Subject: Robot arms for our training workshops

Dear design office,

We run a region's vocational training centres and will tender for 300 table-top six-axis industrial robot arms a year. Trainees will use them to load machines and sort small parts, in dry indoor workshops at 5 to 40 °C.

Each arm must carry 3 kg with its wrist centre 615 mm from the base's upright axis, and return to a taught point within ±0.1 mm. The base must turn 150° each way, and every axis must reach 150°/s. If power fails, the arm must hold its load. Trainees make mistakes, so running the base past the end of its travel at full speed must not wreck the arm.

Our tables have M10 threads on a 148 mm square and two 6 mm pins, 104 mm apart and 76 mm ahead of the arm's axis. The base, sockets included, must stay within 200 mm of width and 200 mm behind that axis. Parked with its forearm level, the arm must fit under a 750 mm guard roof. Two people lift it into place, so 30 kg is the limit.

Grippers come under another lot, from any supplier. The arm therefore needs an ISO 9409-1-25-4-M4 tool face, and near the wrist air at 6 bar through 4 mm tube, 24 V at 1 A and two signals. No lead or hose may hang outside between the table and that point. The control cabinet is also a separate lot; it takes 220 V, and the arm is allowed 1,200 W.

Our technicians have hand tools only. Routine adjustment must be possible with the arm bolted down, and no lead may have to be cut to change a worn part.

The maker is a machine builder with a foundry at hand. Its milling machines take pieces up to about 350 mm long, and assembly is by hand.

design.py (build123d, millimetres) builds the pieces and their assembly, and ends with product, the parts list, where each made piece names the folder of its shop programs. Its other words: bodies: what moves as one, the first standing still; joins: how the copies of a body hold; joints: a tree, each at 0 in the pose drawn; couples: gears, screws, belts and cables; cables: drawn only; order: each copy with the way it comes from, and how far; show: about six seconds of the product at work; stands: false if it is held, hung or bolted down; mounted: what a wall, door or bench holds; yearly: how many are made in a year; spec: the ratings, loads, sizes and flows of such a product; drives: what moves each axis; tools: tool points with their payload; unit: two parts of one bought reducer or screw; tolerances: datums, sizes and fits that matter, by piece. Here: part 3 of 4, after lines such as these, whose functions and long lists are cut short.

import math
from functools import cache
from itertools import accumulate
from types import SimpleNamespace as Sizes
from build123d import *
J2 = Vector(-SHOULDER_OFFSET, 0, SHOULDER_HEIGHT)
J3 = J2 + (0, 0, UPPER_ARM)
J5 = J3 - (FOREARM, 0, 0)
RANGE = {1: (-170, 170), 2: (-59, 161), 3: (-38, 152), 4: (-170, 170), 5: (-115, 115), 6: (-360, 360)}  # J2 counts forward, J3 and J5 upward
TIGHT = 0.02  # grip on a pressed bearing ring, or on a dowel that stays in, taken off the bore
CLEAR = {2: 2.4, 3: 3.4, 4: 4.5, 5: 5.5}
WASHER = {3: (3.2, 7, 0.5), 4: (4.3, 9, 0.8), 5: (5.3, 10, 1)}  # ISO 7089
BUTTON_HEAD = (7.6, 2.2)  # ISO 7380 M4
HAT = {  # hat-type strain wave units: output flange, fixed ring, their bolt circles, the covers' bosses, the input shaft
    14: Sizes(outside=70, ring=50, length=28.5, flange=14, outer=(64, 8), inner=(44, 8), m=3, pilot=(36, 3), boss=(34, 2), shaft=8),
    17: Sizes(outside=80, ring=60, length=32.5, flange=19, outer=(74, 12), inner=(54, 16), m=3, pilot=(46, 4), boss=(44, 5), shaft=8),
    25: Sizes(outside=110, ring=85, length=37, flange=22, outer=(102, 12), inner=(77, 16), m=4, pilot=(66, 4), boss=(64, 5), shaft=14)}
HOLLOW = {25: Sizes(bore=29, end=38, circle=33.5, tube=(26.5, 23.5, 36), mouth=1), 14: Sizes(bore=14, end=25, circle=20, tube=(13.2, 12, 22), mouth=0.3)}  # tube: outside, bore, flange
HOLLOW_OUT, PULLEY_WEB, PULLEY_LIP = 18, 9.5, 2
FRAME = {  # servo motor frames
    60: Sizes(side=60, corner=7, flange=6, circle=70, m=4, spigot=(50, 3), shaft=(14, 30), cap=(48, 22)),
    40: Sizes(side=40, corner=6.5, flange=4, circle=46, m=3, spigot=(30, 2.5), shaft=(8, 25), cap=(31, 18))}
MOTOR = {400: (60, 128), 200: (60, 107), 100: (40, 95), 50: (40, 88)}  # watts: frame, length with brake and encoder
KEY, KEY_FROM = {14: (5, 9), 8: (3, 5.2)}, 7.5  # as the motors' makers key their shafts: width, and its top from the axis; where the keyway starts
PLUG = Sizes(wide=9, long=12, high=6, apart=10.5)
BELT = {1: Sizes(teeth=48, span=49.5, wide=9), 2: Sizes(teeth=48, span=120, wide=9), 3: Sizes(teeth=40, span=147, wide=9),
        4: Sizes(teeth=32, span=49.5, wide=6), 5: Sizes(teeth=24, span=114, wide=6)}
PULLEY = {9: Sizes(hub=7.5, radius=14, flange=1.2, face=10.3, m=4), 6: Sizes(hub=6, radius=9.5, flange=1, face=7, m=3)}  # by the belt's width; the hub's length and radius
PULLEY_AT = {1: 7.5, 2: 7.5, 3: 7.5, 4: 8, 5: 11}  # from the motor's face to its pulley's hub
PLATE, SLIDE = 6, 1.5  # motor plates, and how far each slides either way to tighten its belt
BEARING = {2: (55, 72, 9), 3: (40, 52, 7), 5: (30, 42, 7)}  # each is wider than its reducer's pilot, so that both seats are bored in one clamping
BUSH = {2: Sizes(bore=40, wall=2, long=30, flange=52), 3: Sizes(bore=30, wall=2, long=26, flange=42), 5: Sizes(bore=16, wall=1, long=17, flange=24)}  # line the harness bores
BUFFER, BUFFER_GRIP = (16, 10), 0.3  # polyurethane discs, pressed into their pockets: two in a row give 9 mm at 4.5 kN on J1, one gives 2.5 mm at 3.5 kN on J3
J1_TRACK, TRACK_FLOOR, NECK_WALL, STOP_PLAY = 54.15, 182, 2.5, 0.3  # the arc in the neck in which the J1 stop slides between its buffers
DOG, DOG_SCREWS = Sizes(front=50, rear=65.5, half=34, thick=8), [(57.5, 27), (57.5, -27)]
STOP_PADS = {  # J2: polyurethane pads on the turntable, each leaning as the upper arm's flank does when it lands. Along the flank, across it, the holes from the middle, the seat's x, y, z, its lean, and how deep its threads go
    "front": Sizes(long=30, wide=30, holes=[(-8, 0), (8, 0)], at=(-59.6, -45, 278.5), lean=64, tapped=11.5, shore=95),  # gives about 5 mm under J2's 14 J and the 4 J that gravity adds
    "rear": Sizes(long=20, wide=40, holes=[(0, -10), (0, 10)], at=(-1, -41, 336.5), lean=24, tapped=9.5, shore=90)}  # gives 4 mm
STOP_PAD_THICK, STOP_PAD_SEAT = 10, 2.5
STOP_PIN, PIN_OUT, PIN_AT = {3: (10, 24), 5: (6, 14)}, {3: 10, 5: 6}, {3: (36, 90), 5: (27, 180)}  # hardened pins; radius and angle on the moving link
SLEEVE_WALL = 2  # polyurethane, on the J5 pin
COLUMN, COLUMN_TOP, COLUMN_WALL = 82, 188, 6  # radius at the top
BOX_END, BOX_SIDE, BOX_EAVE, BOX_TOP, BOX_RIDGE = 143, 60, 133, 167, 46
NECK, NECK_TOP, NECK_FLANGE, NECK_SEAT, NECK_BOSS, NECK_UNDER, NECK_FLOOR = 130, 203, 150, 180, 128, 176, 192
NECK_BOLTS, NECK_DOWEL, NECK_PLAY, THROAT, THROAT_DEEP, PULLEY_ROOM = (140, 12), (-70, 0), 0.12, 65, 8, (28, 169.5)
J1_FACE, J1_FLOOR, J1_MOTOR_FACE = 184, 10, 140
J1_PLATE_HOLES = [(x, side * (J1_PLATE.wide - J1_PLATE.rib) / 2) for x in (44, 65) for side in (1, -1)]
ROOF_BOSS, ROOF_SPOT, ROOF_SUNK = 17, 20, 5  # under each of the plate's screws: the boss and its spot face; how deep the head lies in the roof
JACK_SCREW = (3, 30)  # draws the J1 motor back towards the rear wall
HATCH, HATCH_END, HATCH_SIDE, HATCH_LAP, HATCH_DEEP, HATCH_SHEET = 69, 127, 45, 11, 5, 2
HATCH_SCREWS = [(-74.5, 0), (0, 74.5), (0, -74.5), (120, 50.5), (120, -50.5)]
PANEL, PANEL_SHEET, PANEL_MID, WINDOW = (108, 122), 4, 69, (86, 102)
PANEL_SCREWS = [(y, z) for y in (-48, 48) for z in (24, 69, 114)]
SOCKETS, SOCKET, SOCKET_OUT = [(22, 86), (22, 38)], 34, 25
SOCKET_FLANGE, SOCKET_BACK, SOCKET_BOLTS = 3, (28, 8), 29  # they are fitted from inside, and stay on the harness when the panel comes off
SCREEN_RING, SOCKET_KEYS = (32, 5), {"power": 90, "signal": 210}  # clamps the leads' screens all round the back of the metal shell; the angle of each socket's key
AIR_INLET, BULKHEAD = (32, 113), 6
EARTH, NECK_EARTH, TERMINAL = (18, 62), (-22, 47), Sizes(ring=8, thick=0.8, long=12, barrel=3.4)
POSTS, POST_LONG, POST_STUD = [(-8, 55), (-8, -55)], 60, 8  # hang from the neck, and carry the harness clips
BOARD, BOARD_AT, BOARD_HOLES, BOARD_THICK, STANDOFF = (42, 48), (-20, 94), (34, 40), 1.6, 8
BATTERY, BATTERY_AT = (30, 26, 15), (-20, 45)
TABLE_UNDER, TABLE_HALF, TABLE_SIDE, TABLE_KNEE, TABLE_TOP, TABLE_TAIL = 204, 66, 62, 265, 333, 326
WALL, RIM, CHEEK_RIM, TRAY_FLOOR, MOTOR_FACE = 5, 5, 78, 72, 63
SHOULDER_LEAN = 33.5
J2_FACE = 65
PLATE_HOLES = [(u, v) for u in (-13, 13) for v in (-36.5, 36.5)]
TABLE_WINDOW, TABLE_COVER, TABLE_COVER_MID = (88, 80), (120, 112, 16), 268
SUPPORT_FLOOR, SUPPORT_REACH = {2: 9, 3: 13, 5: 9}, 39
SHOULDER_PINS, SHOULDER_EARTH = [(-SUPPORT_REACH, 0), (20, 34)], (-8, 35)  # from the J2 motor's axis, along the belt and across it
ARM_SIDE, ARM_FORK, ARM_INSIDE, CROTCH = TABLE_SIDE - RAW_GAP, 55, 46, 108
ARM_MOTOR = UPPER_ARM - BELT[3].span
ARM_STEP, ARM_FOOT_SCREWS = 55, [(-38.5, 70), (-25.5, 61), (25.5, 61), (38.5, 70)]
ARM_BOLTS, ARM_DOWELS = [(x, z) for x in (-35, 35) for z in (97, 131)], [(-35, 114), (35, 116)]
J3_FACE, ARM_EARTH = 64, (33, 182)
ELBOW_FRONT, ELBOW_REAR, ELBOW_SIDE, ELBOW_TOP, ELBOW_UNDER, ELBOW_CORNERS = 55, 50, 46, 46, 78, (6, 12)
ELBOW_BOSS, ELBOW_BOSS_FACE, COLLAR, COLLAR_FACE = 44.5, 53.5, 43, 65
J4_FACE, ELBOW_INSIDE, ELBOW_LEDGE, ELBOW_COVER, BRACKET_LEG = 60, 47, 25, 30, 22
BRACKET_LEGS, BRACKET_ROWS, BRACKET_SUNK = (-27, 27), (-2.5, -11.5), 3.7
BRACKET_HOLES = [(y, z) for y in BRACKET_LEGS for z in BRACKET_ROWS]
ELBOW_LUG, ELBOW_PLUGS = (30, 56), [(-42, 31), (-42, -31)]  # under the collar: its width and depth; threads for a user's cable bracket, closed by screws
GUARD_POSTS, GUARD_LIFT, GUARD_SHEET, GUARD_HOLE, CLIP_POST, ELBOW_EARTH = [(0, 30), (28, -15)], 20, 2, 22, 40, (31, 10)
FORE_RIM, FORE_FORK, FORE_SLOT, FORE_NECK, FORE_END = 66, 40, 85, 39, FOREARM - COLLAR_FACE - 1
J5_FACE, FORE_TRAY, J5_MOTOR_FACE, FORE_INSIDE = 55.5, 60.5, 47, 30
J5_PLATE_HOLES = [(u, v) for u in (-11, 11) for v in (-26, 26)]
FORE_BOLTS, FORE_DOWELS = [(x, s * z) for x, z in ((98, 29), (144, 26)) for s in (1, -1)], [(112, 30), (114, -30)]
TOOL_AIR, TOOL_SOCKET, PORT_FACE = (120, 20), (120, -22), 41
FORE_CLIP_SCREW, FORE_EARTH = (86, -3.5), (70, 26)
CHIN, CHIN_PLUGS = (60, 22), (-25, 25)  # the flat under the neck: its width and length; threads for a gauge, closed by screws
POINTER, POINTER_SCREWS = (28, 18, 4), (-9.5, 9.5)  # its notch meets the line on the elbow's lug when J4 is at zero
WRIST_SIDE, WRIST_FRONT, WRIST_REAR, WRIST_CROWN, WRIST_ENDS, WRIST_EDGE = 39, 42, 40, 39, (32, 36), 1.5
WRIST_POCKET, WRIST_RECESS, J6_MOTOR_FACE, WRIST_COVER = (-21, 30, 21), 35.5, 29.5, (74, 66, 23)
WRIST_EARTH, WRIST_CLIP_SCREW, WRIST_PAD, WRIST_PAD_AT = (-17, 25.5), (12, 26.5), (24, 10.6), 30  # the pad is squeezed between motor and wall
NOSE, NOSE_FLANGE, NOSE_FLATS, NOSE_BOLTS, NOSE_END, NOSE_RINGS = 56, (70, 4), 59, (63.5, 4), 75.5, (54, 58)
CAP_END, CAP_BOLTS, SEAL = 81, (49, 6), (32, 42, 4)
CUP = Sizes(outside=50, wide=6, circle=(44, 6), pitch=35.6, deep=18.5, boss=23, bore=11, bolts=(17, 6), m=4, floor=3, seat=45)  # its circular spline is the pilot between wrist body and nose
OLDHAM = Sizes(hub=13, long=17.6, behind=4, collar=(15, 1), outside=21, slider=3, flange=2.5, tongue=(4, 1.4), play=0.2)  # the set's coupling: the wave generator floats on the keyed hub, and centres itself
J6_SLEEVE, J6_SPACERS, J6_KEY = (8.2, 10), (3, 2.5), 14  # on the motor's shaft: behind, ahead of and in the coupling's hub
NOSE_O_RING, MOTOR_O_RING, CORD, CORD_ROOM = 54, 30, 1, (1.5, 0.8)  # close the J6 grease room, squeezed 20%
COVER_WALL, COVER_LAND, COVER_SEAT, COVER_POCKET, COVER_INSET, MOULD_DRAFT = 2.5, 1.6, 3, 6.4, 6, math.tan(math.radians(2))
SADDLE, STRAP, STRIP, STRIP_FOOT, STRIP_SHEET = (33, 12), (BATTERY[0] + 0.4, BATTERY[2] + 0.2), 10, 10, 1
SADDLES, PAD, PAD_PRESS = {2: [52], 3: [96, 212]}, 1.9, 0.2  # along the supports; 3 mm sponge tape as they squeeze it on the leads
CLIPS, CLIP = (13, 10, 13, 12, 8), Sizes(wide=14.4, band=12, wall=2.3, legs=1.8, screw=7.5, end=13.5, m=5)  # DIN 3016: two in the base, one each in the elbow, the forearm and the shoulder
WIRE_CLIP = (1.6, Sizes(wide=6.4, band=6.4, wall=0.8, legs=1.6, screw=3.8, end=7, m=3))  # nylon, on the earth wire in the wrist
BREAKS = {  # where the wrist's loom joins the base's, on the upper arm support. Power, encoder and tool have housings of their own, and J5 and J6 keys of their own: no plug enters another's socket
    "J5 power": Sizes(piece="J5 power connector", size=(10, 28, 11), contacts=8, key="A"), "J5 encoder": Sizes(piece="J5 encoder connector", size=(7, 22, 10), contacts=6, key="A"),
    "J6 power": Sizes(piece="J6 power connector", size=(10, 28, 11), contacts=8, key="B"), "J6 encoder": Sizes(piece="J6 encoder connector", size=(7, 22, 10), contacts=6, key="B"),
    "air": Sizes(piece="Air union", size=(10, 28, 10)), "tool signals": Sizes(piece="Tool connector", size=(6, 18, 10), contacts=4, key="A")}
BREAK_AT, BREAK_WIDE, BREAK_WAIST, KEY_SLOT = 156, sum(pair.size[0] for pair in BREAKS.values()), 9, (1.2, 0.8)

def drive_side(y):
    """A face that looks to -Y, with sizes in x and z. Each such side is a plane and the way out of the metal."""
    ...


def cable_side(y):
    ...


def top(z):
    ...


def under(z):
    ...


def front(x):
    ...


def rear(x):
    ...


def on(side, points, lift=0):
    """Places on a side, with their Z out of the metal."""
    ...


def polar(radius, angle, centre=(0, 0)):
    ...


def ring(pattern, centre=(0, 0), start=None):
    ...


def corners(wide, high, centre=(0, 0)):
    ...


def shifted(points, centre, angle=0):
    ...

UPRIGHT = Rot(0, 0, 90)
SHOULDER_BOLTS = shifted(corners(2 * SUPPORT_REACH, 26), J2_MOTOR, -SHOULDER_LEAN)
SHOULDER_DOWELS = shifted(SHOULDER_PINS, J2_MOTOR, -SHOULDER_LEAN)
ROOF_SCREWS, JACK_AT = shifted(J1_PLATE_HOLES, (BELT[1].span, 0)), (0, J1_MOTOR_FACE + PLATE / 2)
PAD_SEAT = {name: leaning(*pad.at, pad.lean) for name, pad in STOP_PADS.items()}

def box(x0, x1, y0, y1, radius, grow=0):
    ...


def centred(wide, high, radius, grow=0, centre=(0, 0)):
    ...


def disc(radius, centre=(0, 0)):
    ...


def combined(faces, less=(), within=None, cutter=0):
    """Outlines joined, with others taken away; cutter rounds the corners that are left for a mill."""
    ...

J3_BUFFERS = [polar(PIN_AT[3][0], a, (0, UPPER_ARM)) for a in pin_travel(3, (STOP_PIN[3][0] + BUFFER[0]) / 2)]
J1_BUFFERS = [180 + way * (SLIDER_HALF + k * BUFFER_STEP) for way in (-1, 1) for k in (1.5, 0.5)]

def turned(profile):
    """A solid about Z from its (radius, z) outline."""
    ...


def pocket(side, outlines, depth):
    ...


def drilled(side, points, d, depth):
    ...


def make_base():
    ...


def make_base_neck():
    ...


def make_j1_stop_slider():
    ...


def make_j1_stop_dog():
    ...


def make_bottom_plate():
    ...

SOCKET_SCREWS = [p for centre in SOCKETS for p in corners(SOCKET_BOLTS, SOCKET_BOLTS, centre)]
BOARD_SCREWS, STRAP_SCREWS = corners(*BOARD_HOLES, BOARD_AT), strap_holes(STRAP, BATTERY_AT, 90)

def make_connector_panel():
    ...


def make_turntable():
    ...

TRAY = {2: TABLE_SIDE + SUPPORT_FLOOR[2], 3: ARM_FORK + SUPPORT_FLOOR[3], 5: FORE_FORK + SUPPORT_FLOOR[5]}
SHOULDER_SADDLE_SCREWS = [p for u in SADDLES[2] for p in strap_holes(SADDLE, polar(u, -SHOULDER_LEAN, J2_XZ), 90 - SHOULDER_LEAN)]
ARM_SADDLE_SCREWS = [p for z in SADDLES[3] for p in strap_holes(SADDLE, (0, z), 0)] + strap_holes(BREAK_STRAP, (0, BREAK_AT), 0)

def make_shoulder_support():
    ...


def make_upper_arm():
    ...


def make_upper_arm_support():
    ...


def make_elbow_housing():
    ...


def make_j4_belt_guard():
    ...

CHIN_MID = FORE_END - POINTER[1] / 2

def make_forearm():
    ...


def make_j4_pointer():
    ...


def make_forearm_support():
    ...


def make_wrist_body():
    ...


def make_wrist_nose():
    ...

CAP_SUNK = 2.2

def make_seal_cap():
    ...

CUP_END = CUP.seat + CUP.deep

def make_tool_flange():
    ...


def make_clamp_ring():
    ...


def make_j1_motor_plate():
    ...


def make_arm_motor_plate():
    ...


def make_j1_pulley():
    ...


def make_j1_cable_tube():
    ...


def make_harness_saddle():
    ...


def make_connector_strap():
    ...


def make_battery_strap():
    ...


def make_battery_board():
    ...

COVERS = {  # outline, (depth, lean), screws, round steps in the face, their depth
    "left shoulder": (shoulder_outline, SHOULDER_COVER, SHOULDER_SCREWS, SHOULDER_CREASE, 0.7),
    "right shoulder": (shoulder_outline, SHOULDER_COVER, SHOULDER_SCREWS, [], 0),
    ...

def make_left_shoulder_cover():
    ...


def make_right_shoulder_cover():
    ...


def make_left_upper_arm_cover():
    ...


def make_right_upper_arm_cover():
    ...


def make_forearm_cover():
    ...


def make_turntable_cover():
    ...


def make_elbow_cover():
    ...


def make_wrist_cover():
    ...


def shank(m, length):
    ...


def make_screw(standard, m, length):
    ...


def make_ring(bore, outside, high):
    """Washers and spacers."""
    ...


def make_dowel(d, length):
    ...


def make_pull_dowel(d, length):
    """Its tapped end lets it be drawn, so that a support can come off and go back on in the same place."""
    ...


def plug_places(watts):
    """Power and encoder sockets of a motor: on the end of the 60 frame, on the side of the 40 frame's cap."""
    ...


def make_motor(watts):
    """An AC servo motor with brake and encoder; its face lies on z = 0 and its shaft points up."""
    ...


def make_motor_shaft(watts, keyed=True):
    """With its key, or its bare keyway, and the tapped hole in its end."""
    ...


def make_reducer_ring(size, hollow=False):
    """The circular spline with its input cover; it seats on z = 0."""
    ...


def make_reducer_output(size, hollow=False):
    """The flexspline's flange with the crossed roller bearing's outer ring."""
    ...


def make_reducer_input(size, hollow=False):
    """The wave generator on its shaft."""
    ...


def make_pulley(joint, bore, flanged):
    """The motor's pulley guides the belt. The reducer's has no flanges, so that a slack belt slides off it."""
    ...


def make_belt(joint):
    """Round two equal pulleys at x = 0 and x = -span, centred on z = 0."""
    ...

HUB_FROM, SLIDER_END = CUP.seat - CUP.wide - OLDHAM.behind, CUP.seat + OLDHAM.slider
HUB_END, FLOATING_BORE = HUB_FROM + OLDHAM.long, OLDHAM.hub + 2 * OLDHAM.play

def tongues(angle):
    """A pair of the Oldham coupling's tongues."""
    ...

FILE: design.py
def make_coupling_hub():
    bore, r, outside = FRAME[40].shaft[0], OLDHAM.hub / 2, OLDHAM.outside / 2
    kept, (collar, thick) = CUP.seat - CUP.wide + 0.3, OLDHAM.collar
    with BuildPart() as hub:
        add(turned([(bore / 2, HUB_FROM), (r, HUB_FROM), (r, kept - thick), (collar / 2, kept - thick), (collar / 2, kept), (r, kept), (r, SLIDER_END), (outside, SLIDER_END),
                    (outside, SLIDER_END + OLDHAM.flange), (r, SLIDER_END + OLDHAM.flange), (r, HUB_END), (bore / 2, HUB_END)]))
        extrude([top(SLIDER_END)[0] * t for t in tongues(90)], amount=OLDHAM.tongue[1], dir=(0, 0, -1))
        pocket(top(HUB_END), [box(0, KEY[bore][1] + 0.1, -KEY[bore][0] / 2, KEY[bore][0] / 2, 0.1)], OLDHAM.long)
    return hub.part


def make_lip_seal():
    r, outside, low = SEAL[0] / 2, SEAL[1] / 2, CAP_END - SEAL[2]
    with BuildPart() as seal:
        add(turned([(outside, low), (outside, CAP_END), (r + 0.8, CAP_END), (r, low + 1.5), (r, low + 1), (r + 1, low + 0.5), (r + 1.8, CAP_END - 1.2), (outside - 1.3, CAP_END - 1.2), (outside - 1.3, low)]))
    return seal.part


def make_o_ring(bore):
    with BuildPart() as seal:
        Torus((bore + CORD) / 2, CORD / 2)
    return seal.part


def make_buffer():
    with BuildPart() as buffer:
        Cylinder(BUFFER[0] / 2, BUFFER[1], align=(Align.CENTER, Align.CENTER, Align.MIN))
    return buffer.part


def make_stop_pad(size):
    with BuildPart() as pad:
        extrude(centred(size.long, size.wide, 2), amount=STOP_PAD_THICK, dir=(0, 0, 1))
        with Locations(Plane.XY.offset(STOP_PAD_THICK)):
            with Locations(*size.holes):
                CounterBoreHole(CLEAR[4] / 2, BUTTON_HEAD[0] / 2 + 0.4, STOP_PAD_THICK - STOP_PAD_SEAT)
    return pad.part


def make_socket(kind):
    """Its flange lies on z = 0, against the bare inside of the panel."""
    r, back, out, end = SOCKET / 2, SOCKET_BACK[0] / 2, PANEL_SHEET + SOCKET_OUT, -SOCKET_FLANGE - SOCKET_BACK[1]
    with BuildPart() as socket:
        extrude(centred(SOCKET_BOLTS + 8, SOCKET_BOLTS + 8, 4), amount=SOCKET_FLANGE, dir=(0, 0, -1))
        add(turned([(0, end), (back, end), (back, -1), (r, -1), (r, out - 1), (r - 1, out), (r - 3, out), (r - 3, out - 13), (0, out - 13)]))
        extrude(top(end)[0] * disc(SCREEN_RING[0] / 2), amount=SCREEN_RING[1], dir=(0, 0, 1))
        with Locations(Rot(0, 0, SOCKET_KEYS[kind]) * Pos(r - 3, 0, out - 7)):
            Box(3, 3, 14)
        drilled(top(0), corners(SOCKET_BOLTS, SOCKET_BOLTS), CLEAR[3], SOCKET_FLANGE)
    return socket.part


def make_connector(lead):
    """Plug and socket as mated, with the slot of their key and the waist in which the strap lies"""
    (wide, long, high), way = BREAKS[lead].size, 1 if BREAKS[lead].key == "A" else -1
    with BuildPart() as pair:
        Box(wide, long, high, align=(Align.CENTER, Align.CENTER, Align.MIN))
        chamfer(pair.edges().filter_by(Axis.Y), 0.5)
        pocket(top(high), [centred(wide + 2, STRIP + 0.4, 0.5)], high - BREAK_WAIST)
        pocket(top(high), [centred(KEY_SLOT[0], long + 2, 0.1, centre=(way * wide / 5, 0))], KEY_SLOT[1])
    return pair.part


def make_air_union():
    """It lies along Y on z = 0, with a release collar at each end and a waist in which the strap lies"""
    (d, long, _), tube = BREAKS["air"].size, LEADS["air"][0] / 2
    waist, shoulder = BREAK_WAIST - d / 2, STRIP / 2 + 0.2
    half = [(1.25, 2), (tube, 2), (tube, long / 2), (d / 2 - 0.5, long / 2), (d / 2 - 0.5, long / 2 - 1), (tube + 0.8, long / 2 - 1), (tube + 0.8, long / 2 - 2), (d / 2, long / 2 - 2),
            (d / 2, shoulder), (waist, shoulder)]
    with BuildPart() as union:
        add(Plane((0, 0, d / 2), X, Y) * turned(half + [(r, -z) for r, z in half[::-1]]))
    return union.part


@cache
def make_bulkhead(m):
    """The air fittings (M10 x 1) and the tool socket (M8 x 1)."""
    with BuildPart() as fitting:
        add(turned([(0, -BULKHEAD), (m / 2, -BULKHEAD), (m / 2, 14), (m / 2 - 1.5, 14), (m / 2 - 1.5, 15), (m / 2, 15), (m / 2, 16), (2, 16), (2, 5), (0, 5)]))
        with BuildSketch():
            RegularPolygon(m / 2 + 1, 6, major_radius=False)
        extrude(amount=5)
        if m == 10:
            Hole(1.25)
    return fitting.part


def make_cable_bush(joint):
    size = BUSH[joint]
    r, outside = size.bore / 2, size.bore / 2 + size.wall + TIGHT
    with BuildPart() as bush:
        add(turned([(r, -size.long), (outside - 0.3, -size.long), (outside, 0.5 - size.long), (outside, -size.wall), (size.flange / 2, -size.wall), (size.flange / 2, 0), (r + size.wall, 0), (r, -size.wall)]))
    return bush.part


def make_clip(d, size=CLIP):
    """A P-clip: its screw stands on the origin, and the leads run along Y."""
    r, at, round_end = d / 2 + size.wall, -d / 2 - size.screw, 0.4 * size.band
    with BuildPart() as clip:
        extrude(box(at, size.end - size.screw, -size.band / 2, size.band / 2, [0.1, round_end, round_end, 0.1]), amount=size.legs, dir=(0, 0, 1))
        Hole(WASHER[size.m][0] / 2)
        with BuildSketch(Plane.XZ):
            with Locations((at, r - 0.01)):
                Circle(r - 0.02)
        extrude(amount=size.wide / 2, both=True)
        pocket(cable_side(size.wide / 2), [disc(d / 2, (at, r))], size.wide)
    return clip.part


def make_harness_pad(size):
    wide, high = size
    with BuildPart() as tape:
        with BuildSketch(Plane.XZ):
            with Locations((0, high / 2)):
                RectangleRounded(wide, high + 2 * PAD_PRESS, 1.5)
                RectangleRounded(wide - 2 * PAD, high - 2 * PAD, 0.5, mode=Mode.SUBTRACT)
        extrude(amount=STRIP / 2, both=True)
    return tape.part


def make_ring_terminal():
    with BuildPart() as lug:
        extrude(combined([disc(TERMINAL.ring / 2), box(0, TERMINAL.long, -1.5, 1.5, 0.1)]), amount=TERMINAL.thick, dir=(0, 0, 1))
        extrude(rear(TERMINAL.long)[0] * disc(TERMINAL.barrel / 2, (0, TERMINAL.barrel / 2 + 0.1)), amount=5, dir=(-1, 0, 0))
        Hole(WASHER[4][0] / 2)
    return lug.part


def make_standoff(m, flats, long, stud):
    with BuildPart() as standoff:
        with BuildSketch():
            RegularPolygon(flats / 2, 6, major_radius=False)
        extrude(amount=long)
        add(turned([*shank(m, stud), (m / 2, 0), (0, 0)]))
        drilled(top(long), [(0, 0)], m, 2 * m)
    return standoff.part


def make_battery():
    with BuildPart() as pack:
        Box(*BATTERY, align=(Align.CENTER, Align.CENTER, Align.MIN))
        fillet(pack.edges().filter_by(Axis.Y), 7)
        chamfer([e for f in pack.faces().filter_by(Axis.Y) for e in f.edges()], 0.5)
    return pack.part


# ================================================================ where everything sits
X, Y, Z = Vector(1, 0, 0), Vector(0, 1, 0), Vector(0, 0, 1)
LEAN = Vector(math.cos(math.radians(SHOULDER_LEAN)), 0, -math.sin(math.radians(SHOULDER_LEAN)))
LINKS = ["base", "turntable", "upper arm", "elbow", "forearm", "wrist", "flange"]
HERE, ARM, ELBOW, FORE = Location(), Pos(J2), Pos(J3), Pos(J5)
NOSE_AT = Plane(J5, Y, -X).location
PANEL_AT = rear(BOX_END)[0].location
SIZE, RATIO, WATTS = {1: 25, 2: 25, 3: 17, 4: 14, 5: 14}, {1: 100, 2: 100, 3: 100, 4: 80, 5: 80, 6: 50}, {1: 400, 2: 400, 3: 200, 4: 100, 5: 50, 6: 50}
UNIT = {1: Plane(Z * J1_FACE, X, Z), 2: Plane(J2 - Y * J2_FACE, X, Y), 3: Plane(J3 - Y * J3_FACE, X, Y), 4: Plane(J3 - X * J4_FACE, Y, -X), 5: Plane(J5 - Y * J5_FACE, X, Y)}
DRIVE = {  # each motor's face, with X along its belt
    1: Plane((BELT[1].span, 0, J1_MOTOR_FACE), X, Z), 2: Plane(J2 + LEAN * BELT[2].span - Y * MOTOR_FACE, LEAN, -Y),
    3: Plane(J3 - Z * BELT[3].span - Y * MOTOR_FACE, -Z, -Y), 4: Plane(J3 + (PLATE + BRACKET_LEG - ELBOW_INSIDE, 0, -BELT[4].span), -Z, -X),
    5: Plane(J5 + (BELT[5].span, -J5_MOTOR_FACE, 0), X, -Y), 6: Plane(NOSE_AT * Pos(0, 0, J6_MOTOR_FACE))}
PLUG_TURN = {1: 0, 2: 90, 3: 90, 4: 180, 5: 0, 6: 0}
CASE = {j: DRIVE[j].location * Rot(0, 0, PLUG_TURN[j]) for j in DRIVE}
INPUT = {j: Plane(UNIT[j].origin, DRIVE[j].x_dir, UNIT[j].z_dir).location for j in UNIT}
MOTOR_PULLEY = {j: DRIVE[j].location * Pos(0, 0, PULLEY_AT[j]) for j in UNIT}
DRIVEN_PULLEY = {j: INPUT[j] * Pos(0, 0, -HOLLOW_OUT) if j in (1, 4) else MOTOR_PULLEY[j] * Pos(-BELT[j].span, 0, 0) for j in UNIT}
BELT_AT = {j: MOTOR_PULLEY[j] * Pos(0, 0, (p := PULLEY[BELT[j].wide]).hub + p.flange + p.face / 2) for j in UNIT}
BEARING_AT = {j: Plane(at + Y * (y - BEARING[j][2]), X, Y).location for j, at, y in ((2, J2, ARM_SIDE), (3, J3, ELBOW_BOSS_FACE), (5, J5, WRIST_SIDE))}
ACROSS = LEAN.cross(Y)


def on_shoulder(u, v, y):
    """A place from the J2 motor's axis, along the belt and across it."""
    return J2 + LEAN * (BELT[2].span + u) + ACROSS * v + Y * y


BUSH_AT = {j: Plane(at + Y * TRAY[j], X, Y).location for j, at in ((2, J2), (3, J3), (5, J5))}
PIN_PLACE = {j: place * on(side, [polar(*PIN_AT[j])])[0] for j, place, side in ((3, ELBOW, cable_side(ELBOW_BOSS_FACE)), (5, FORE, cable_side(WRIST_SIDE)))}
BUFFER_PLACES = on(top(TRACK_FLOOR), [polar(J1_TRACK, a) for a in J1_BUFFERS]) + [ARM * p for p in on(cable_side(ARM_FORK), J3_BUFFERS)]
STOP_PAD_AT = {name: plane.location for name, (plane, _) in PAD_SEAT.items()}
POINTER_AT = Plane(J5 + (CHIN_MID, 0, -FORE_NECK), X, -Z).location
GUARD_AT = Plane(J3 + X * (GUARD_LIFT - ELBOW_INSIDE), Y, X).location
CLIP_AT = ([Plane((x, y, NECK_UNDER - POST_LONG), Y * y, -Z).location for x, y in POSTS]
           + [GUARD_AT * Pos(*GUARD_POSTS[0], GUARD_SHEET + CLIP_POST) * UPRIGHT, Plane(J5 + (FORE_CLIP_SCREW[0], TRAY[5], FORE_CLIP_SCREW[1]), Z, Y).location,
              Plane(on_shoulder(SUPPORT_REACH, 0, TRAY[2]), LEAN, Y).location])
WIRE_CLIP_AT = Plane(J5 + (WRIST_REAR, *WRIST_CLIP_SCREW), Z, X).location
LUG_AT = {"panel": Plane((BOX_END, *EARTH), Y, -X), "base": Plane((*NECK_EARTH, NECK_UNDER), X, -Z), "turntable": Plane(on_shoulder(*SHOULDER_EARTH, TRAY[2]), -LEAN, Y),
          "upper arm": Plane(J2 + (ARM_EARTH[0], TRAY[3], ARM_EARTH[1]), Z, Y), "elbow": Plane(J3 + (-ELBOW_INSIDE, *ELBOW_EARTH), Z, X),
          "forearm": Plane(J5 + (FORE_EARTH[0], TRAY[5], FORE_EARTH[1]), X, Y), "wrist": Plane(J5 + (WRIST_REAR, *WRIST_EARTH), Y, X)}
TERMINAL_AT = {  # two terminals back to back on each screw but the wrist's, which has one: the lower for the wire that goes on, the upper for the one that comes
    link: [at.location * Pos(0, 0, k * TERMINAL.thick) * Rot(0, 0, 180 * k) for k in range(1 if link == "wrist" else 2)] for link, at in LUG_AT.items()}

EARTH_WASHER_AT = [places[-1] * Pos(0, 0, TERMINAL.thick) for places in TERMINAL_AT.values()]
COVER_AT = {  # cover: its link, its shape, its place
    "Left shoulder cover-1": ("turntable", "left shoulder", Plane(J2 - Y * CHEEK_RIM, LEAN, -Y)), "Right shoulder cover-1": ("turntable", "right shoulder", Plane(J2 + Y * CHEEK_RIM, LEAN, Y)),
    "Left upper arm cover-1": ("upper arm", "left upper arm", Plane(J2 + (0, -CHEEK_RIM, ARM_MOTOR), Z, -Y)), "Right upper arm cover-1": ("upper arm", "right upper arm", Plane(J2 + (0, CHEEK_RIM, ARM_MOTOR), Z, Y)),
    "Forearm cover-1": ("forearm", "forearm", Plane(J5 - Y * FORE_RIM, X, -Y)), "Forearm cover-2": ("forearm", "forearm", Plane(J5 + Y * FORE_RIM, X, Y)),
    "Turntable cover-1": ("turntable", "turntable", Plane((TABLE_HALF, 0, TABLE_COVER_MID), Y, X)), "Elbow cover-1": ("elbow", "elbow", Plane(J3 + X * ELBOW_REAR, Y, X)),
    "Wrist cover-1": ("wrist", "wrist", Plane(J5 + X * WRIST_REAR, Y, X))}
SADDLE_AT = [Plane(J2 + LEAN * u + Y * TRAY[2], ACROSS, Y).location for u in SADDLES[2]] + [Plane(J2 + (0, TRAY[3], z), X, Y).location for z in SADDLES[3]]
STRAP_PLACE = Plane(J2 + (0, TRAY[3], BREAK_AT), X, Y).location
BREAK_LANE = {name: end - (pair.size[0] + BREAK_WIDE) / 2 for (name, pair), end in zip(BREAKS.items(), accumulate(pair.size[0] for pair in BREAKS.values()))}
BREAK_PLACE = {name: STRAP_PLACE * Pos(x, 0, 0) for name, x in BREAK_LANE.items()}
WRIST_PAD_PLACE = Plane(J5 + (WRIST_PAD_AT, (FRAME[40].side / 2 + WRIST_POCKET[1] - WRIST_PAD[1]) / 2, 0), Z, Y).location
STRAP_AT = Plane((BOX_END, *BATTERY_AT), Z, -X).location
BOARD_PLACE = Plane((BOX_END - STANDOFF, *BOARD_AT), -Y, -X).location


def among(place, side, points, lift=0):
    return [place * p for p in on(side, points, lift)]


def set_screw(joint, place, bore):
    """It bears on the key, and ends within the hub."""
    size = PULLEY[BELT[joint].wide]
    length = math.floor(size.radius - KEY[bore][1])
    return ("ISO4026", size.m, length), among(place, rear(KEY[bore][1] + length), [(0, size.hub / 2)])


def small_parts():
    """Each set of screws, washers and pins: its standard, thread and length, its body, and its places."""
    cap, button, sets = "ISO4762", "ISO7380", {}
    for j, ring_length, flange_length in ((1, 16, 30), (2, 16, 30), (3, 16, 25), (4, 20, 20), (5, 12, 20)):
        unit, wall = HAT[SIZE[j]], {1: J1_FACE - NECK_UNDER, 2: TRAY_FLOOR - J2_FACE, 3: TRAY_FLOOR - J3_FACE, 4: J4_FACE - ELBOW_INSIDE, 5: FORE_TRAY - J5_FACE}[j]
        sets[f"J{j} ring screw"] = (cap, unit.m, ring_length), LINKS[j - 1], among(UNIT[j].location, under(-wall), ring(unit.inner))
        sets[f"J{j} flange screw"] = (cap, unit.m, flange_length), LINKS[j], among(UNIT[j].location, under(unit.length - unit.flange), ring(unit.outer))
        screw, places = set_screw(j, MOTOR_PULLEY[j], FRAME[MOTOR[WATTS[j]][0]].shaft[0])
        sets[f"J{j} motor set screw"] = screw, f"J{j} rotor", places
        if j in (1, 4):
            sets[f"J{j} pulley screw"] = (cap, 3, 16), f"J{j} input", among(DRIVEN_PULLEY[j], under(-PULLEY_WEB), ring((HOLLOW[SIZE[j]].circle, 6)))
        else:
            screw, places = set_screw(j, DRIVEN_PULLEY[j], unit.shaft)
            sets[f"J{j} pulley screw"] = screw, f"J{j} input", places
    for j in DRIVE:
        size = FRAME[MOTOR[WATTS[j]][0]]
        sets[f"J{j} motor screw"] = (cap, size.m, size.flange + PLATE), LINKS[j - 1], among(DRIVE[j].location, under(-size.flange), ring((size.circle, 4)))
    for j, m, length, side, points in ((1, 4, 16, top(BOX_TOP - ROOF_SUNK - J1_MOTOR_FACE), J1_PLATE_HOLES), (2, 4, 16, top(PLATE), PLATE_HOLES), (3, 4, 16, top(PLATE), PLATE_HOLES), (5, 3, 12, top(PLATE), J5_PLATE_HOLES),
                                       (4, 3, 12, top(PLATE + BRACKET_LEG + ELBOW_FRONT - ELBOW_INSIDE - BRACKET_SUNK), shifted(BRACKET_HOLES, (0, 0), 90))):
        sets[f"J{j} plate washer"] = ("ISO7089", m, 0), LINKS[j - 1], among(DRIVE[j].location, side, points)
        sets[f"J{j} plate screw"] = (cap, m, length), LINKS[j - 1], among(DRIVE[j].location, side, points, WASHER[m][2])
    cover_screws = [p for _, shape, at in COVER_AT.values() for p in among(at.location, top(COVER_SEAT), COVERS[shape][2])]
    return sets | {
        "Neck dowel": (("ISO2338", 4, 10), "base", on(top(NECK_SEAT - 5.5), [NECK_DOWEL])),
        "Neck screw": ((cap, 4, 12), "base", on(top(COLUMN_TOP - 4.4), ring(NECK_BOLTS))),
        "J1 jack screw": ((cap, *JACK_SCREW), "base", on(rear(BOX_END), [JACK_AT])),
        "Bottom screw": ((button, 4, 8), "base", on(under(HATCH_DEEP - HATCH_SHEET), HATCH_SCREWS)),
        "Panel screw": ((cap, 4, 10), "base", on(rear(BOX_END + PANEL_SHEET), PANEL_SCREWS)),
        "Socket screw": ((cap, 3, 6), "base", on(front(BOX_END - SOCKET_FLANGE), SOCKET_SCREWS)),
        "Earth washer": (("ISO7089", 4, 0), None, EARTH_WASHER_AT),
        "Panel earth screw": ((cap, 4, 6), None, [EARTH_WASHER_AT[0] * Pos(0, 0, WASHER[4][2])]),
        "Link earth screw": ((cap, 4, 8), None, [place * Pos(0, 0, WASHER[4][2]) for place in EARTH_WASHER_AT[1:]]),
        "Clip washer": (("ISO7089", 5, 0), None, [place * Pos(0, 0, CLIP.legs) for place in CLIP_AT]),
        "Clip screw": ((cap, 5, 10), None, [place * Pos(0, 0, CLIP.legs + WASHER[5][2]) for place in CLIP_AT]),
        "Wrist clip screw": ((cap, 3, 6), "wrist", [WIRE_CLIP_AT * Pos(0, 0, WIRE_CLIP[1].legs)]),
        "Guard screw": ((cap, 5, 10), "elbow", among(GUARD_AT, top(GUARD_SHEET), GUARD_POSTS[1:])),
        "Stop dog screw": ((cap, 5, 10), "turntable", on(under(TABLE_UNDER + 5.2), DOG_SCREWS)),
        "Stop pad screw": ((button, 4, 10), "turntable", [p for name, pad in STOP_PADS.items() for p in on(PAD_SEAT[name], pad.holes, STOP_PAD_SEAT)]),
        "Elbow plug screw": ((button, 4, 6), "elbow", among(ELBOW, drive_side(1 - ELBOW_SIDE), ELBOW_PLUGS)),
        "Forearm plug screw": ((button, 4, 6), "forearm", among(FORE, under(-FORE_NECK), [(CHIN_MID, y) for y in CHIN_PLUGS])),
        "Pointer screw": ((cap, 3, 8), "forearm", among(POINTER_AT, top(POINTER[2]), [(0, y) for y in POINTER_SCREWS])),
        "Board screw": ((cap, 3, 6), "base", on(front(BOX_END - STANDOFF - BOARD_THICK), BOARD_SCREWS)),
        "Strap screw": ((cap, 3, 5), "base", on(front(BOX_END - STRIP_SHEET), STRAP_SCREWS)),
        "Shoulder dowel": (("DIN7979", 5, 14), "turntable", on(cable_side(TABLE_SIDE - 6), SHOULDER_DOWELS)),
        "Shoulder support screw": ((cap, 5, 16), "turntable", on(cable_side(TRAY[2]), SHOULDER_BOLTS)),
        "Shoulder saddle screw": ((cap, 3, 6), "turntable", on(cable_side(TRAY[2] + STRIP_SHEET), SHOULDER_SADDLE_SCREWS)),
        "Upper arm dowel": (("DIN7979", 5, 18), "upper arm", among(ARM, cable_side(ARM_FORK - 5.5), ARM_DOWELS)),
        "Upper arm support screw": ((cap, 5, 20), "upper arm", among(ARM, cable_side(TRAY[3]), ARM_BOLTS)),
        "Upper arm foot screw": (("ISO10642", 4, 12), "upper arm", among(ARM, cable_side(ARM_SIDE), ARM_FOOT_SCREWS)),
        "Upper arm saddle screw": ((cap, 3, 6), "upper arm", among(ARM, cable_side(TRAY[3] + STRIP_SHEET), ARM_SADDLE_SCREWS)),
        "Forearm dowel": (("DIN7979", 4, 14), "forearm", among(FORE, cable_side(FORE_FORK - 5.5), FORE_DOWELS)),
        "Forearm support screw": ((cap, 4, 16), "forearm", among(FORE, cable_side(TRAY[5]), FORE_BOLTS)),
        "Nose screw": ((cap, 3, 10), "wrist", among(NOSE_AT, top(WRIST_FRONT + NOSE_FLANGE[1]), ring(NOSE_BOLTS))),
        "Seal cap screw": ((cap, 2, 8), "wrist", among(NOSE_AT, top(CAP_END - CAP_SUNK), ring(CAP_BOLTS))),
        "J6 ring screw": ((cap, 3, 12), "wrist", among(NOSE_AT, under(CUP.seat - CUP.wide), ring(CUP.circle))),
        "J6 flange screw": ((cap, CUP.m, 12), "flange", among(NOSE_AT, under(CUP_END - CUP.floor), ring(CUP.bolts))),
        "Wave generator screw": ((cap, 3, 6), "J6 rotor", among(NOSE_AT, top(HUB_END + J6_SPACERS[1] + 1), [(0, 0)])),
        "Cover screw": ((cap, 3, 8), None, cover_screws)}


SMALL = small_parts()


def small(name):
    (standard, m, length), _, places = SMALL[name]
    pins = {"ISO2338": make_dowel, "DIN7979": make_pull_dowel}
    shape = make_ring(*WASHER[m]) if standard == "ISO7089" else pins[standard](m, length) if standard in pins else make_screw(standard, m, length)
    return [place * shape for place in places]


# ================================================================ harness
BEND, LANE, LAYER, LIE = 3.3, 5, 4.1, 5.65  # bend radius in diameters; where the leads lie flat: from lead to lead, from row to row, and their middle above the floor
SAG, SAG_FROM, SAG_TO, J1_LOOP = 32, 110, 28, (-40, 38)  # the slack that lets the panel come out by 90 with its leads on; the front and the bottom of the loop that takes up J1
HEAVY, LIGHT, ENCODER, BOND = 4.8, 3.8, 3.4, 1.8  # the leads' diameters
LEADS = {  # diameter, place across the J1 tube, column and row where they lie flat, angle round the J4 tube, angle round the bundle at J3 or in the shoulder's clip
    "J2 power": (HEAVY, (6, 5), (4, -0.5), None, 315), "J2 encoder": (ENCODER, (6, -3), (4, 0.5), None, 135),
    "J3 power": (HEAVY, (-3, 2.6), (0, -0.5), None, None), "J3 encoder": (ENCODER, (-3.5, -2), (0, 0.5), None, None),
    "J4 power": (LIGHT, (1.6, 3), (2, -0.5), None, 247.5), "J4 encoder": (ENCODER, (1.5, -2), (2, 0.5), None, 157.5),
    "J5 power": (LIGHT, (-8, 2.8), (-2, -0.5), 120, 337.5), "J5 encoder": (ENCODER, (-8, -2.5), (-2, 0.5), 60, 22.5),
    "J6 power": (LIGHT, (-5, 7), (-1, -0.5), 240, 292.5), "J6 encoder": (ENCODER, (-5.5, -6), (-1, 0.5), 300, 112.5),
    "air": (4, (0, 7.5), (1, -0.5), 0, 67.5), "tool signals": (3, (-1, -6), (1, 0.5), 180, 202.5), "earth": (BOND, (9.5, 0.5), (2.7, 0.5), None, None)}
J2_LOOP, UNDER_J3_MOTOR = -6, 77.4  # how far the loop that takes up J2 reaches across the upper arm, and where it comes back
J3_LOOP = Sizes(front=-29, rear=5, start=-6, top=26.5, down=-4, high=7.3)  # the loop that takes up J3, over its bush: its corners from the axis, and its middle above the floor
ELBOW_LOOP, FORE_TURN, J5_LOOP = (62, -20.3, 22), (60, 12), 25  # the corners of the loops that take up J4 and J5
ENCODER_PLUGS, TRUNK_PLUG, BATTERY_PLUG, PLUG_HIGH = [(u, v) for v in (12, 3) for u in (-12.5, 0, 12.5)], (0, -8), (0, -19), 4.3  # on the board
SOCKET_REAR = BOX_END - SOCKET_FLANGE - SOCKET_BACK[1]


def cable(d, finish, stations):
    """A cable from corner to corner, each of which is rounded."""
    links, points = zip(*stations)
    ways = [(b - a).normalized() for a, b in zip(points, points[1:])]
    through = [(links[0], points[0], ways[0])]
    for link, corner, u, v in zip(links[1:], points[1:], ways, ways[1:]):
        half, r = math.radians(u.get_angle(v)) / 2, BEND * d
        middle = [(link, corner + (v - u).normalized() * (r / math.cos(half) - r), (u + v).normalized())] if half > 0.4 else []
        through += [(link, corner - u * r * math.tan(half), u), *middle, (link, corner + v * r * math.tan(half), v)] if half > 0.03 else [(link, corner, v)]
    through.append((links[-1], points[-1], ways[-1]))
    return {"d": d, "finish": finish, "through": [[link, [round(c, 2) for c in p], [round(c, 3) for c in way]] for link, p, way in through]}


def board_plug(at):
    return (BOARD_PLACE * Pos(*at, BOARD_THICK + PLUG_HIGH)).position


def source(name):
    """Where a lead starts, on the back of the connector panel."""
    if name.endswith("encoder"):
        return board_plug(ENCODER_PLUGS[int(name[1]) - 1])
    if name.endswith("power"):
        return Vector(SOCKET_REAR, *polar(7, 210 + 60 * int(name[1]), SOCKETS[0]))
    return Vector(BOX_END + PANEL_SHEET - BULKHEAD, *AIR_INLET) if name == "air" else Vector(SOCKET_REAR, *polar(8, 30, SOCKETS[1]))


def motor_plug(name, way, out=PLUG.long / 2):
    """The face of a motor's socket that looks toward way."""
    j = int(name[1])
    return (CASE[j] * Pos(plug_places(WATTS[j])[name.endswith("encoder")])).position + way * out


def clip_centre(k):
    return (CLIP_AT[k] * Pos(-CLIPS[k] / 2 - CLIP.screw, 0, CLIPS[k] / 2 + CLIP.wall)).position


def slack(k, across=0, up=0):
    """Down from the panel, forward beside the J1 motor, and up to the level of a clip."""
    _, y, z = clip_centre(k) + (0, across, up)
    return [Vector(SAG_FROM - up, y, SAG + up), Vector(SAG_TO + up, y, SAG + up), Vector(SAG_TO - 8 + up, y, z)]


def j1_lead(name):
    start, end = source(name), motor_plug(name, X)
    return [("base", p) for p in (start, Vector(84, start.Y, start.Z), Vector(84, end.Y, 48), Vector(120, end.Y, 48), Vector(120, end.Y, end.Z), end)]


def lying(link, *points):
    return [(link, p) for p in points]


def lanes(name):
    column, row = LEADS[name][2]
    return column * LANE, row * LAYER


def in_clip(name, clip, angle):
    """A lead's place in a clip, from its centre; one without an angle lies in the middle."""
    return (0, 0) if angle is None else polar((CLIPS[clip] - LEADS[name][0]) / 2 - 0.2, angle)


def base_clip(name):
    column, row = LEADS[name][2]
    clip = int(row > 0 and name != "earth")
    return clip, *in_clip(name, clip, None if name == "earth" else 60 * min(column, 3) + 60)


def through_j1(name):
    """From a clip in the base down a loop, up the J1 tube, under the J2 motor, and out through the shoulder support."""
    (x, y), (a, b), (clip, across, up) = LEADS[name][1], lanes(name), base_clip(name)
    held, loop, level = slack(clip, across, up)[-1], J1_LOOP[0] - up, J1_LOOP[1] - up
    return (lying("base", Vector(loop, held.Y, held.Z), Vector(loop, held.Y, level), Vector(x, y, level))
            + lying("turntable", Vector(x, y, 234 - 0.4 * y - 0.2 * x), *[on_shoulder(a, b - 35.3, out) for out in (27, TRAY[2] + (10.5 - b if a < 12 else 6.5))]))


def through_shoulder_clip(name, angle, turn):
    """Across the J2 motor's end, through the clip, and on to where it turns."""
    u, y = in_clip(name, 4, angle)
    held = clip_centre(4) + LEAN * u + Y * y
    return lying("turntable", held - ACROSS * 11, held + ACROSS * turn)


def through_j2(name):
    """From the shoulder's saddle through the J2 spigot, round a loop, and under the J3 motor to the lower saddle."""
    a, b = lanes(name)
    flat = Y * (TRAY[2] + LIE - b)
    return (lying("turntable", *[J2 + LEAN * u + ACROSS * a + flat for u in (SADDLES[2][0] + 9, b)])
            + lying("upper arm", *[J2 + (a, J2_LOOP - b, z) for z in (-b, UNDER_J3_MOTOR + b)], on_arm(name, UNDER_J3_MOTOR + b)))


def on_arm(name, z, x=None, high=None):
    """A place over the upper arm support's floor; as a rule in the lead's own lane. Past the J3 motor the lanes close up."""
    a, b = lanes(name)
    lane = a - math.copysign(LANE / 2, a) if z > BREAK_AT else a
    return J2 + (lane if x is None else x, TRAY[3] + (LIE - b if high is None else high), z)


def through_j3(name):
    """From the upper saddle as a round bundle over the J3 bush, like a clock spring, and down through it."""
    (x, z), loop = in_clip(name, 2, LEADS[name][4]), J3_LOOP
    corners_at = ((loop.front - x, loop.start), (loop.front - x, loop.top + x), (loop.rear + x, loop.top + x), (loop.rear + x, loop.down + z))
    return (lying("upper arm", on_arm(name, SADDLES[3][1] + 11), *[J3 + (u, TRAY[3] + loop.high - z, v) for u, v in corners_at])
            + lying("elbow", J3 + (loop.rear + x, 38, loop.down + z)))


def through_elbow_clip(name, aside=0):
    """The clip is shut with J3 in the middle of its range, so that the bundle lies straight there and is twisted here."""
    angle = LEADS[name][4]
    x, z = in_clip(name, 2, angle and angle + sum(RANGE[3]) / 2)
    held = clip_centre(2) + (x + aside, 0, z)
    return lying("elbow", held + Y * 13, held + Y * ELBOW_LOOP[1])


def through_j4(name):
    """Round the loop at the back of the elbow, straight through the J4 tube, and out into the forearm's clip."""
    y, z = in_clip(name, 3, LEADS[name][3])
    held, turn = clip_centre(3) + (0, -y, z), J5.X + 146 + 0.5 * y
    return (lying("elbow", J3 + ELBOW_LOOP + (y, 0, z), J3 + (ELBOW_LOOP[0] + y, y, z))
            + lying("forearm", Vector(turn, y, J5.Z + z), Vector(turn, held.Y, J5.Z + z - 6), held + X * 14))


def through_j5(name, z):
    """Round the J5 bush like a clock spring, through it, and along the J6 motor."""
    y = clip_centre(3).Y - in_clip(name, 3, LEADS[name][3])[0]
    return (lying("forearm", *[J5 + (u, y, v) for u, v in ((1 - J5_LOOP, 2 - J5_LOOP), (1 - J5_LOOP, J5_LOOP + 1), (3, J5_LOOP + 1), (0, z))])
            + lying("wrist", J5 + (0, FRAME[40].side / 2 + WRIST_PAD[1] / 2, z)))


def arm_lead(name):
    """A lead from the panel to its motor or fitting. One that is broken on the upper arm comes in two lengths."""
    (a, b), start, power = lanes(name), source(name), name.endswith("power")
    way = lying("base", start, start - X * 18, *slack(*base_clip(name))) + through_j1(name)
    if name.startswith("J2"):
        end, turn = motor_plug(name, ACROSS), 23 if power else 19
        return [way + through_shoulder_clip(name, LEADS[name][4], turn) + lying("turntable", end + ACROSS * (turn - PLUG.long / 2), end)]
    way += lying("turntable", on_shoulder(-40, a, way[-1][1].Y)) + through_j2(name)
    if name.startswith("J3"):
        end = motor_plug(name, Y, PLUG.high / 2) + Z * (0 if power else 2.5)
        return [way + lying("upper arm", on_arm(name, end.Z - J2.Z), end)]
    way += lying("upper arm", on_arm(name, SADDLES[3][0] + 14))
    (_, long, high), lengths = BREAKS.get(name, BREAKS["J5 power"]).size, []
    aside = (BREAK_LANE[name], high / 2) if name in BREAKS else (a, LIE - b + high - 1)
    into, out_of = [[on_arm(name, BREAK_AT + side * (long / 2 + u), *aside) for u in (5.5, 0)] for side in (-1, 1)]
    if name in BREAKS:
        lengths, way = [way + lying("upper arm", *into)], lying("upper arm", *out_of[::-1])
    else:
        way += lying("upper arm", into[0], out_of[0])
    way += lying("upper arm", on_arm(name, SADDLES[3][1] - 10)) + through_j3(name) + through_elbow_clip(name)
    if name.startswith("J4"):
        end = motor_plug(name, Z)
        return [way + lying("elbow", Vector(end.X, ELBOW_LOOP[1], way[-1][1].Z), end + Z * 20, end)]
    way += through_j4(name)
    held = way[-1][1]
    if name.startswith("J6"):
        end = motor_plug(name, Y)
        way += lying("forearm", held - X * 32) + through_j5(name, math.copysign(2, end.Z - J5.Z) - 2.5) + lying("wrist", end + (-8, 5.2, 0), end)
        return lengths + [way]
    back = J5.Z + FORE_TURN[1] + held.Z - clip_centre(3).Z
    way += lying("forearm", Vector(J5.X + FORE_TURN[0], held.Y, held.Z), Vector(J5.X + FORE_TURN[0], held.Y, back))
    if name.startswith("J5"):
        end = motor_plug(name, Y) + X * 3
        return lengths + [way + lying("forearm", Vector(end.X, held.Y, end.Z), end)]
    x, y = TOOL_AIR if name == "air" else TOOL_SOCKET
    return lengths + [way + lying("forearm", Vector(J5.X + 140, held.Y, back), *[J5 + p for p in ((147.8, y, 20), (x, y, 24), (x, y, PORT_FACE - BULKHEAD + 1))])]


def lug(link, k, out):
    """A place in front of the mouth of an earth terminal: k is 0 for the wire that goes on, and -1 for the one that comes."""
    return "base" if link == "panel" else link, (TERMINAL_AT[link][k] * Pos(TERMINAL.long + out, 0, TERMINAL.barrel / 2 + 0.1)).position


def out_of_lug(link, out=6.5):
    return [lug(link, 0, 0), lug(link, 0, out)]


def into_lug(link, out=6.5):
    return [lug(link, -1, out), lug(link, -1, 0)]


def earth_wires():
    """From the socket to the panel, and from link to link. Each wire has a terminal of its own at each end, and passes a clip or saddle on both sides of its joint."""
    name, a, power, run = "earth", lanes("earth")[0], Vector(SOCKET_REAR, *SOCKETS[0]), slack(0)
    at = lambda link, k, out=6.5: lug(link, k, out)[1]
    base, elbow, fore = clip_centre(0), clip_centre(2), clip_centre(3)
    wrist = (WIRE_CLIP_AT * Pos(-WIRE_CLIP[0] / 2 - WIRE_CLIP[1].screw, 0, WIRE_CLIP[0] / 2 + WIRE_CLIP[1].wall)).position
    return [lying("base", power, power - X * 12, at("panel", -1) - X * 20) + into_lug("panel"),
            out_of_lug("panel") + lying("base", Vector(SAG_FROM, run[0].Y, at("panel", 0).Z), *run[:2], run[2] + Z * 25, at("base", -1) - Z * 25) + into_lug("base"),
            out_of_lug("base") + lying("base", base + (15, 0, 20), base + X * 15) + through_j1(name) + through_shoulder_clip(name, 45, 24) + into_lug("turntable", 12),
            out_of_lug("turntable") + lying("turntable", on_shoulder(-53, a, TRAY[2] + LIE - LAYER / 2)) + through_j2(name)
            + lying("upper arm", on_arm(name, SADDLES[3][0] + 24), *[on_arm(name, BREAK_AT + z, ARM_EARTH[0], 5.5) for z in (-12, 4)]) + into_lug("upper arm", 3),
            out_of_lug("upper arm") + lying("upper arm", on_arm(name, SADDLES[3][1] - 11)) + through_j3(name) + through_elbow_clip(name, -0.9)
            + lying("elbow", elbow + (-15, ELBOW_LOOP[1], 0), elbow + (-25, 18, 0), at("elbow", -1) + X * 12) + into_lug("elbow"),
            out_of_lug("elbow") + lying("elbow", Vector(elbow.X, ELBOW_EARTH[0], at("elbow", 0).Z)) + through_elbow_clip(name, 0.9) + through_j4(name)
            + lying("forearm", fore - X * (FORE_CLIP_SCREW[0] - FORE_EARTH[0] + TERMINAL.long + 6.5)) + into_lug("forearm"),
            out_of_lug("forearm") + lying("forearm", J5 + (112, TRAY[5] + 1.8, 4), fore + (26, -1.6, 0), fore + (-18, -1.6, 0)) + through_j5(name, 2.5)
            + lying("wrist", J5 + (WRIST_REAR + 6, 25, 2.5), wrist + Y * 10.5, wrist - Y * 6) + into_lug("wrist", 3)]


def harness():
    finish = lambda name: "#2f6fd0 plastic" if name == "air" else "#e07020 plastic" if name.endswith("power") else "#2f8f4f plastic"
    trunk, backup, cell = board_plug(TRUNK_PLUG), board_plug(BATTERY_PLUG), Vector(BOX_END - BATTERY[2] / 2 - 2, BATTERY_AT[0] - BATTERY[1] / 2, BATTERY_AT[1] + 8)
    signals = Vector(SOCKET_REAR, *SOCKETS[1])
    return ([cable(d, finish(name), j1_lead(name)) for name, d in (("J1 power", HEAVY), ("J1 encoder", ENCODER))]
            + [cable(LEADS[name][0], finish(name), length) for name in LEADS if name != "earth" for length in arm_lead(name)]
            + [cable(6, "grey plastic", lying("base", signals, signals - X * 25, trunk - X * 22, trunk)),
               *[cable(BOND, "#9fc020 plastic", wire) for wire in earth_wires()],
               *[cable(1.2, colour, [("base", p + Z * z) for p in (cell, cell - Y * 7, cell + (-14, -7, 12))] + [("base", p - Y * z) for p in (backup - X * 9, backup)])
                 for colour, z in (("red plastic", 0.65), ("black plastic", -0.65))]])


if __name__ == "__main__":
    arm_plate, fore_cover, harness_saddle, pad, terminal = make_arm_motor_plate(), make_forearm_cover(), make_harness_saddle(), make_harness_pad(SADDLE), make_ring_terminal()
    standoff, post = make_standoff(3, 5.5, STANDOFF, PANEL_SHEET), make_standoff(5, 8, POST_LONG, POST_STUD)
    guard_post, buffer = make_standoff(5, 8, GUARD_LIFT, POST_STUD), make_buffer()
    cover_at = {name: plane.location for name, (_, _, plane) in COVER_AT.items()}
    assembly = Compound(children=[
        HERE * make_base(),  # Base-1
        HERE * make_base_neck(),  # Base neck-1
        Pos(0, 0, HATCH_DEEP - HATCH_SHEET) * make_bottom_plate(),  # Bottom plate-1
        PANEL_AT * make_connector_panel(),  # Connector panel-1
        on(rear(BOX_END), SOCKETS)[0] * make_socket("power"),  # Power socket-1
        on(rear(BOX_END), SOCKETS)[1] * make_socket("signal"),  # Signal socket-1
        on(rear(BOX_END + PANEL_SHEET), [AIR_INLET])[0] * make_bulkhead(10),  # Air fitting-1
        *[place * standoff for place in on(front(BOX_END), BOARD_SCREWS)],  # Standoff
        BOARD_PLACE * make_battery_board(),  # Battery board-1
        STRAP_AT * make_battery(),  # Battery-1
        STRAP_AT * make_battery_strap(),  # Battery strap-1
        *[place * terminal for places in TERMINAL_AT.values() for place in places],  # Earth terminal
        *[place * post for place in on(under(NECK_UNDER), POSTS)],  # Harness post
        CLIP_AT[0] * make_clip(CLIPS[0]),  # Power lead clip-1
        CLIP_AT[1] * make_clip(CLIPS[1]),  # Encoder lead clip-1
        CLIP_AT[2] * make_clip(CLIPS[2]),  # Elbow clip-1
        CLIP_AT[3] * make_clip(CLIPS[3]),  # Forearm clip-1
        CLIP_AT[4] * make_clip(CLIPS[4]),  # Shoulder clip-1
        WIRE_CLIP_AT * make_clip(*WIRE_CLIP),  # Wrist clip-1
        *[place * guard_post for place in among(GUARD_AT, top(-GUARD_LIFT), GUARD_POSTS)],  # Guard post
        GUARD_AT * make_j4_belt_guard(),  # J4 belt guard-1
        GUARD_AT * Pos(*GUARD_POSTS[0], GUARD_SHEET) * make_standoff(5, 8, CLIP_POST, POST_STUD),  # Clip post-1
        POINTER_AT * make_j4_pointer(),  # J4 pointer-1
        HERE * make_turntable(),  # Turntable-1
        HERE * make_shoulder_support(),  # Shoulder support-1
        ARM * make_upper_arm(),  # Upper arm-1
        ARM * make_upper_arm_support(),  # Upper arm support-1
        ELBOW * make_elbow_housing(),  # Elbow housing-1
        FORE * make_forearm(),  # Forearm-1
        FORE * make_forearm_support(),  # Forearm support-1
        BUSH_AT[2] * make_cable_bush(2),  # J2 cable bush-1
        BUSH_AT[3] * make_cable_bush(3),  # J3 cable bush-1
        BUSH_AT[5] * make_cable_bush(5),  # J5 cable bush-1
        among(FORE, top(PORT_FACE), [TOOL_AIR])[0] * make_bulkhead(10),  # Air fitting-2
        among(FORE, top(PORT_FACE), [TOOL_SOCKET])[0] * make_bulkhead(8),  # Tool socket-1
        FORE * make_wrist_body(),  # Wrist body-1
        NOSE_AT * make_wrist_nose(),  # Wrist nose-1
        NOSE_AT * make_seal_cap(),  # Seal cap-1
        NOSE_AT * make_lip_seal(),  # Lip seal-1
        NOSE_AT * Pos(0, 0, WRIST_FRONT - CORD_ROOM[1] / 2) * make_o_ring(NOSE_O_RING),  # Nose O-ring-1
        NOSE_AT * Pos(0, 0, J6_MOTOR_FACE + CORD_ROOM[1] / 2) * make_o_ring(MOTOR_O_RING),  # Motor O-ring-1
        NOSE_AT * make_tool_flange(),  # Tool flange-1
        NOSE_AT * make_clamp_ring(),  # Clamp ring-1
        cover_at["Left shoulder cover-1"] * make_left_shoulder_cover(),  # Left shoulder cover-1
        cover_at["Right shoulder cover-1"] * make_right_shoulder_cover(),  # Right shoulder cover-1
        cover_at["Left upper arm cover-1"] * make_left_upper_arm_cover(),  # Left upper arm cover-1
        cover_at["Right upper arm cover-1"] * make_right_upper_arm_cover(),  # Right upper arm cover-1
        cover_at["Forearm cover-1"] * fore_cover,  # Forearm cover-1
        cover_at["Forearm cover-2"] * fore_cover,  # Forearm cover-2
        cover_at["Turntable cover-1"] * make_turntable_cover(),  # Turntable cover-1
        cover_at["Elbow cover-1"] * make_elbow_cover(),  # Elbow cover-1
        cover_at["Wrist cover-1"] * make_wrist_cover(),  # Wrist cover-1
        *[place * harness_saddle for place in SADDLE_AT],  # Harness saddle
        *[place * pad for place in SADDLE_AT],  # Harness pad
        WRIST_PAD_PLACE * make_harness_pad(WRIST_PAD),  # Wrist pad-1
        BREAK_PLACE["J5 power"] * make_connector("J5 power"),  # J5 power connector-1

        BREAK_PLACE["J5 encoder"] * make_connector("J5 encoder"),  # J5 encoder connector-1
        BREAK_PLACE["J6 power"] * make_connector("J6 power"),  # J6 power connector-1
        BREAK_PLACE["J6 encoder"] * make_connector("J6 encoder"),  # J6 encoder connector-1
        BREAK_PLACE["air"] * make_air_union(),  # Air union-1
        BREAK_PLACE["tool signals"] * make_connector("tool signals"),  # Tool connector-1
        STRAP_PLACE * make_connector_strap(),  # Connector strap-1
        HERE * make_j1_stop_slider(),  # J1 stop slider-1
        HERE * make_j1_stop_dog(),  # J1 stop dog-1
        *[place * buffer for place in BUFFER_PLACES],  # Stop buffer
        STOP_PAD_AT["front"] * make_stop_pad(STOP_PADS["front"]),  # Front stop pad-1
        STOP_PAD_AT["rear"] * make_stop_pad(STOP_PADS["rear"]),  # Rear stop pad-1
        PIN_PLACE[3] * Pos(0, 0, PIN_OUT[3] - STOP_PIN[3][1]) * make_dowel(*STOP_PIN[3]),  # Elbow stop pin-1
        PIN_PLACE[5] * Pos(0, 0, PIN_OUT[5] - STOP_PIN[5][1]) * make_dowel(*STOP_PIN[5]),  # Wrist stop pin-1
        PIN_PLACE[5] * make_ring(STOP_PIN[5][0] - 0.2, STOP_PIN[5][0] + 2 * SLEEVE_WALL, PIN_OUT[5]),  # Wrist stop buffer-1
        UNIT[1].location * make_reducer_ring(SIZE[1], True),  # J1 reducer ring-1
        UNIT[1].location * make_reducer_output(SIZE[1], True),  # J1 reducer output-1
        INPUT[1] * make_reducer_input(SIZE[1], True),  # J1 reducer input-1
        CASE[1] * make_motor(WATTS[1]),  # J1 motor-1
        DRIVE[1].location * make_motor_shaft(WATTS[1]),  # J1 motor shaft-1
        MOTOR_PULLEY[1] * make_pulley(1, FRAME[60].shaft[0], True),  # J1 motor pulley-1
        DRIVEN_PULLEY[1] * make_j1_pulley(),  # J1 pulley-1
        BELT_AT[1] * make_belt(1),  # J1 belt-1
        DRIVE[1].location * make_j1_motor_plate(),  # J1 motor plate-1
        UNIT[1].location * make_j1_cable_tube(),  # J1 cable tube-1
        UNIT[2].location * make_reducer_ring(SIZE[2]),  # J2 reducer ring-1
        UNIT[2].location * make_reducer_output(SIZE[2]),  # J2 reducer output-1
        INPUT[2] * make_reducer_input(SIZE[2]),  # J2 reducer input-1
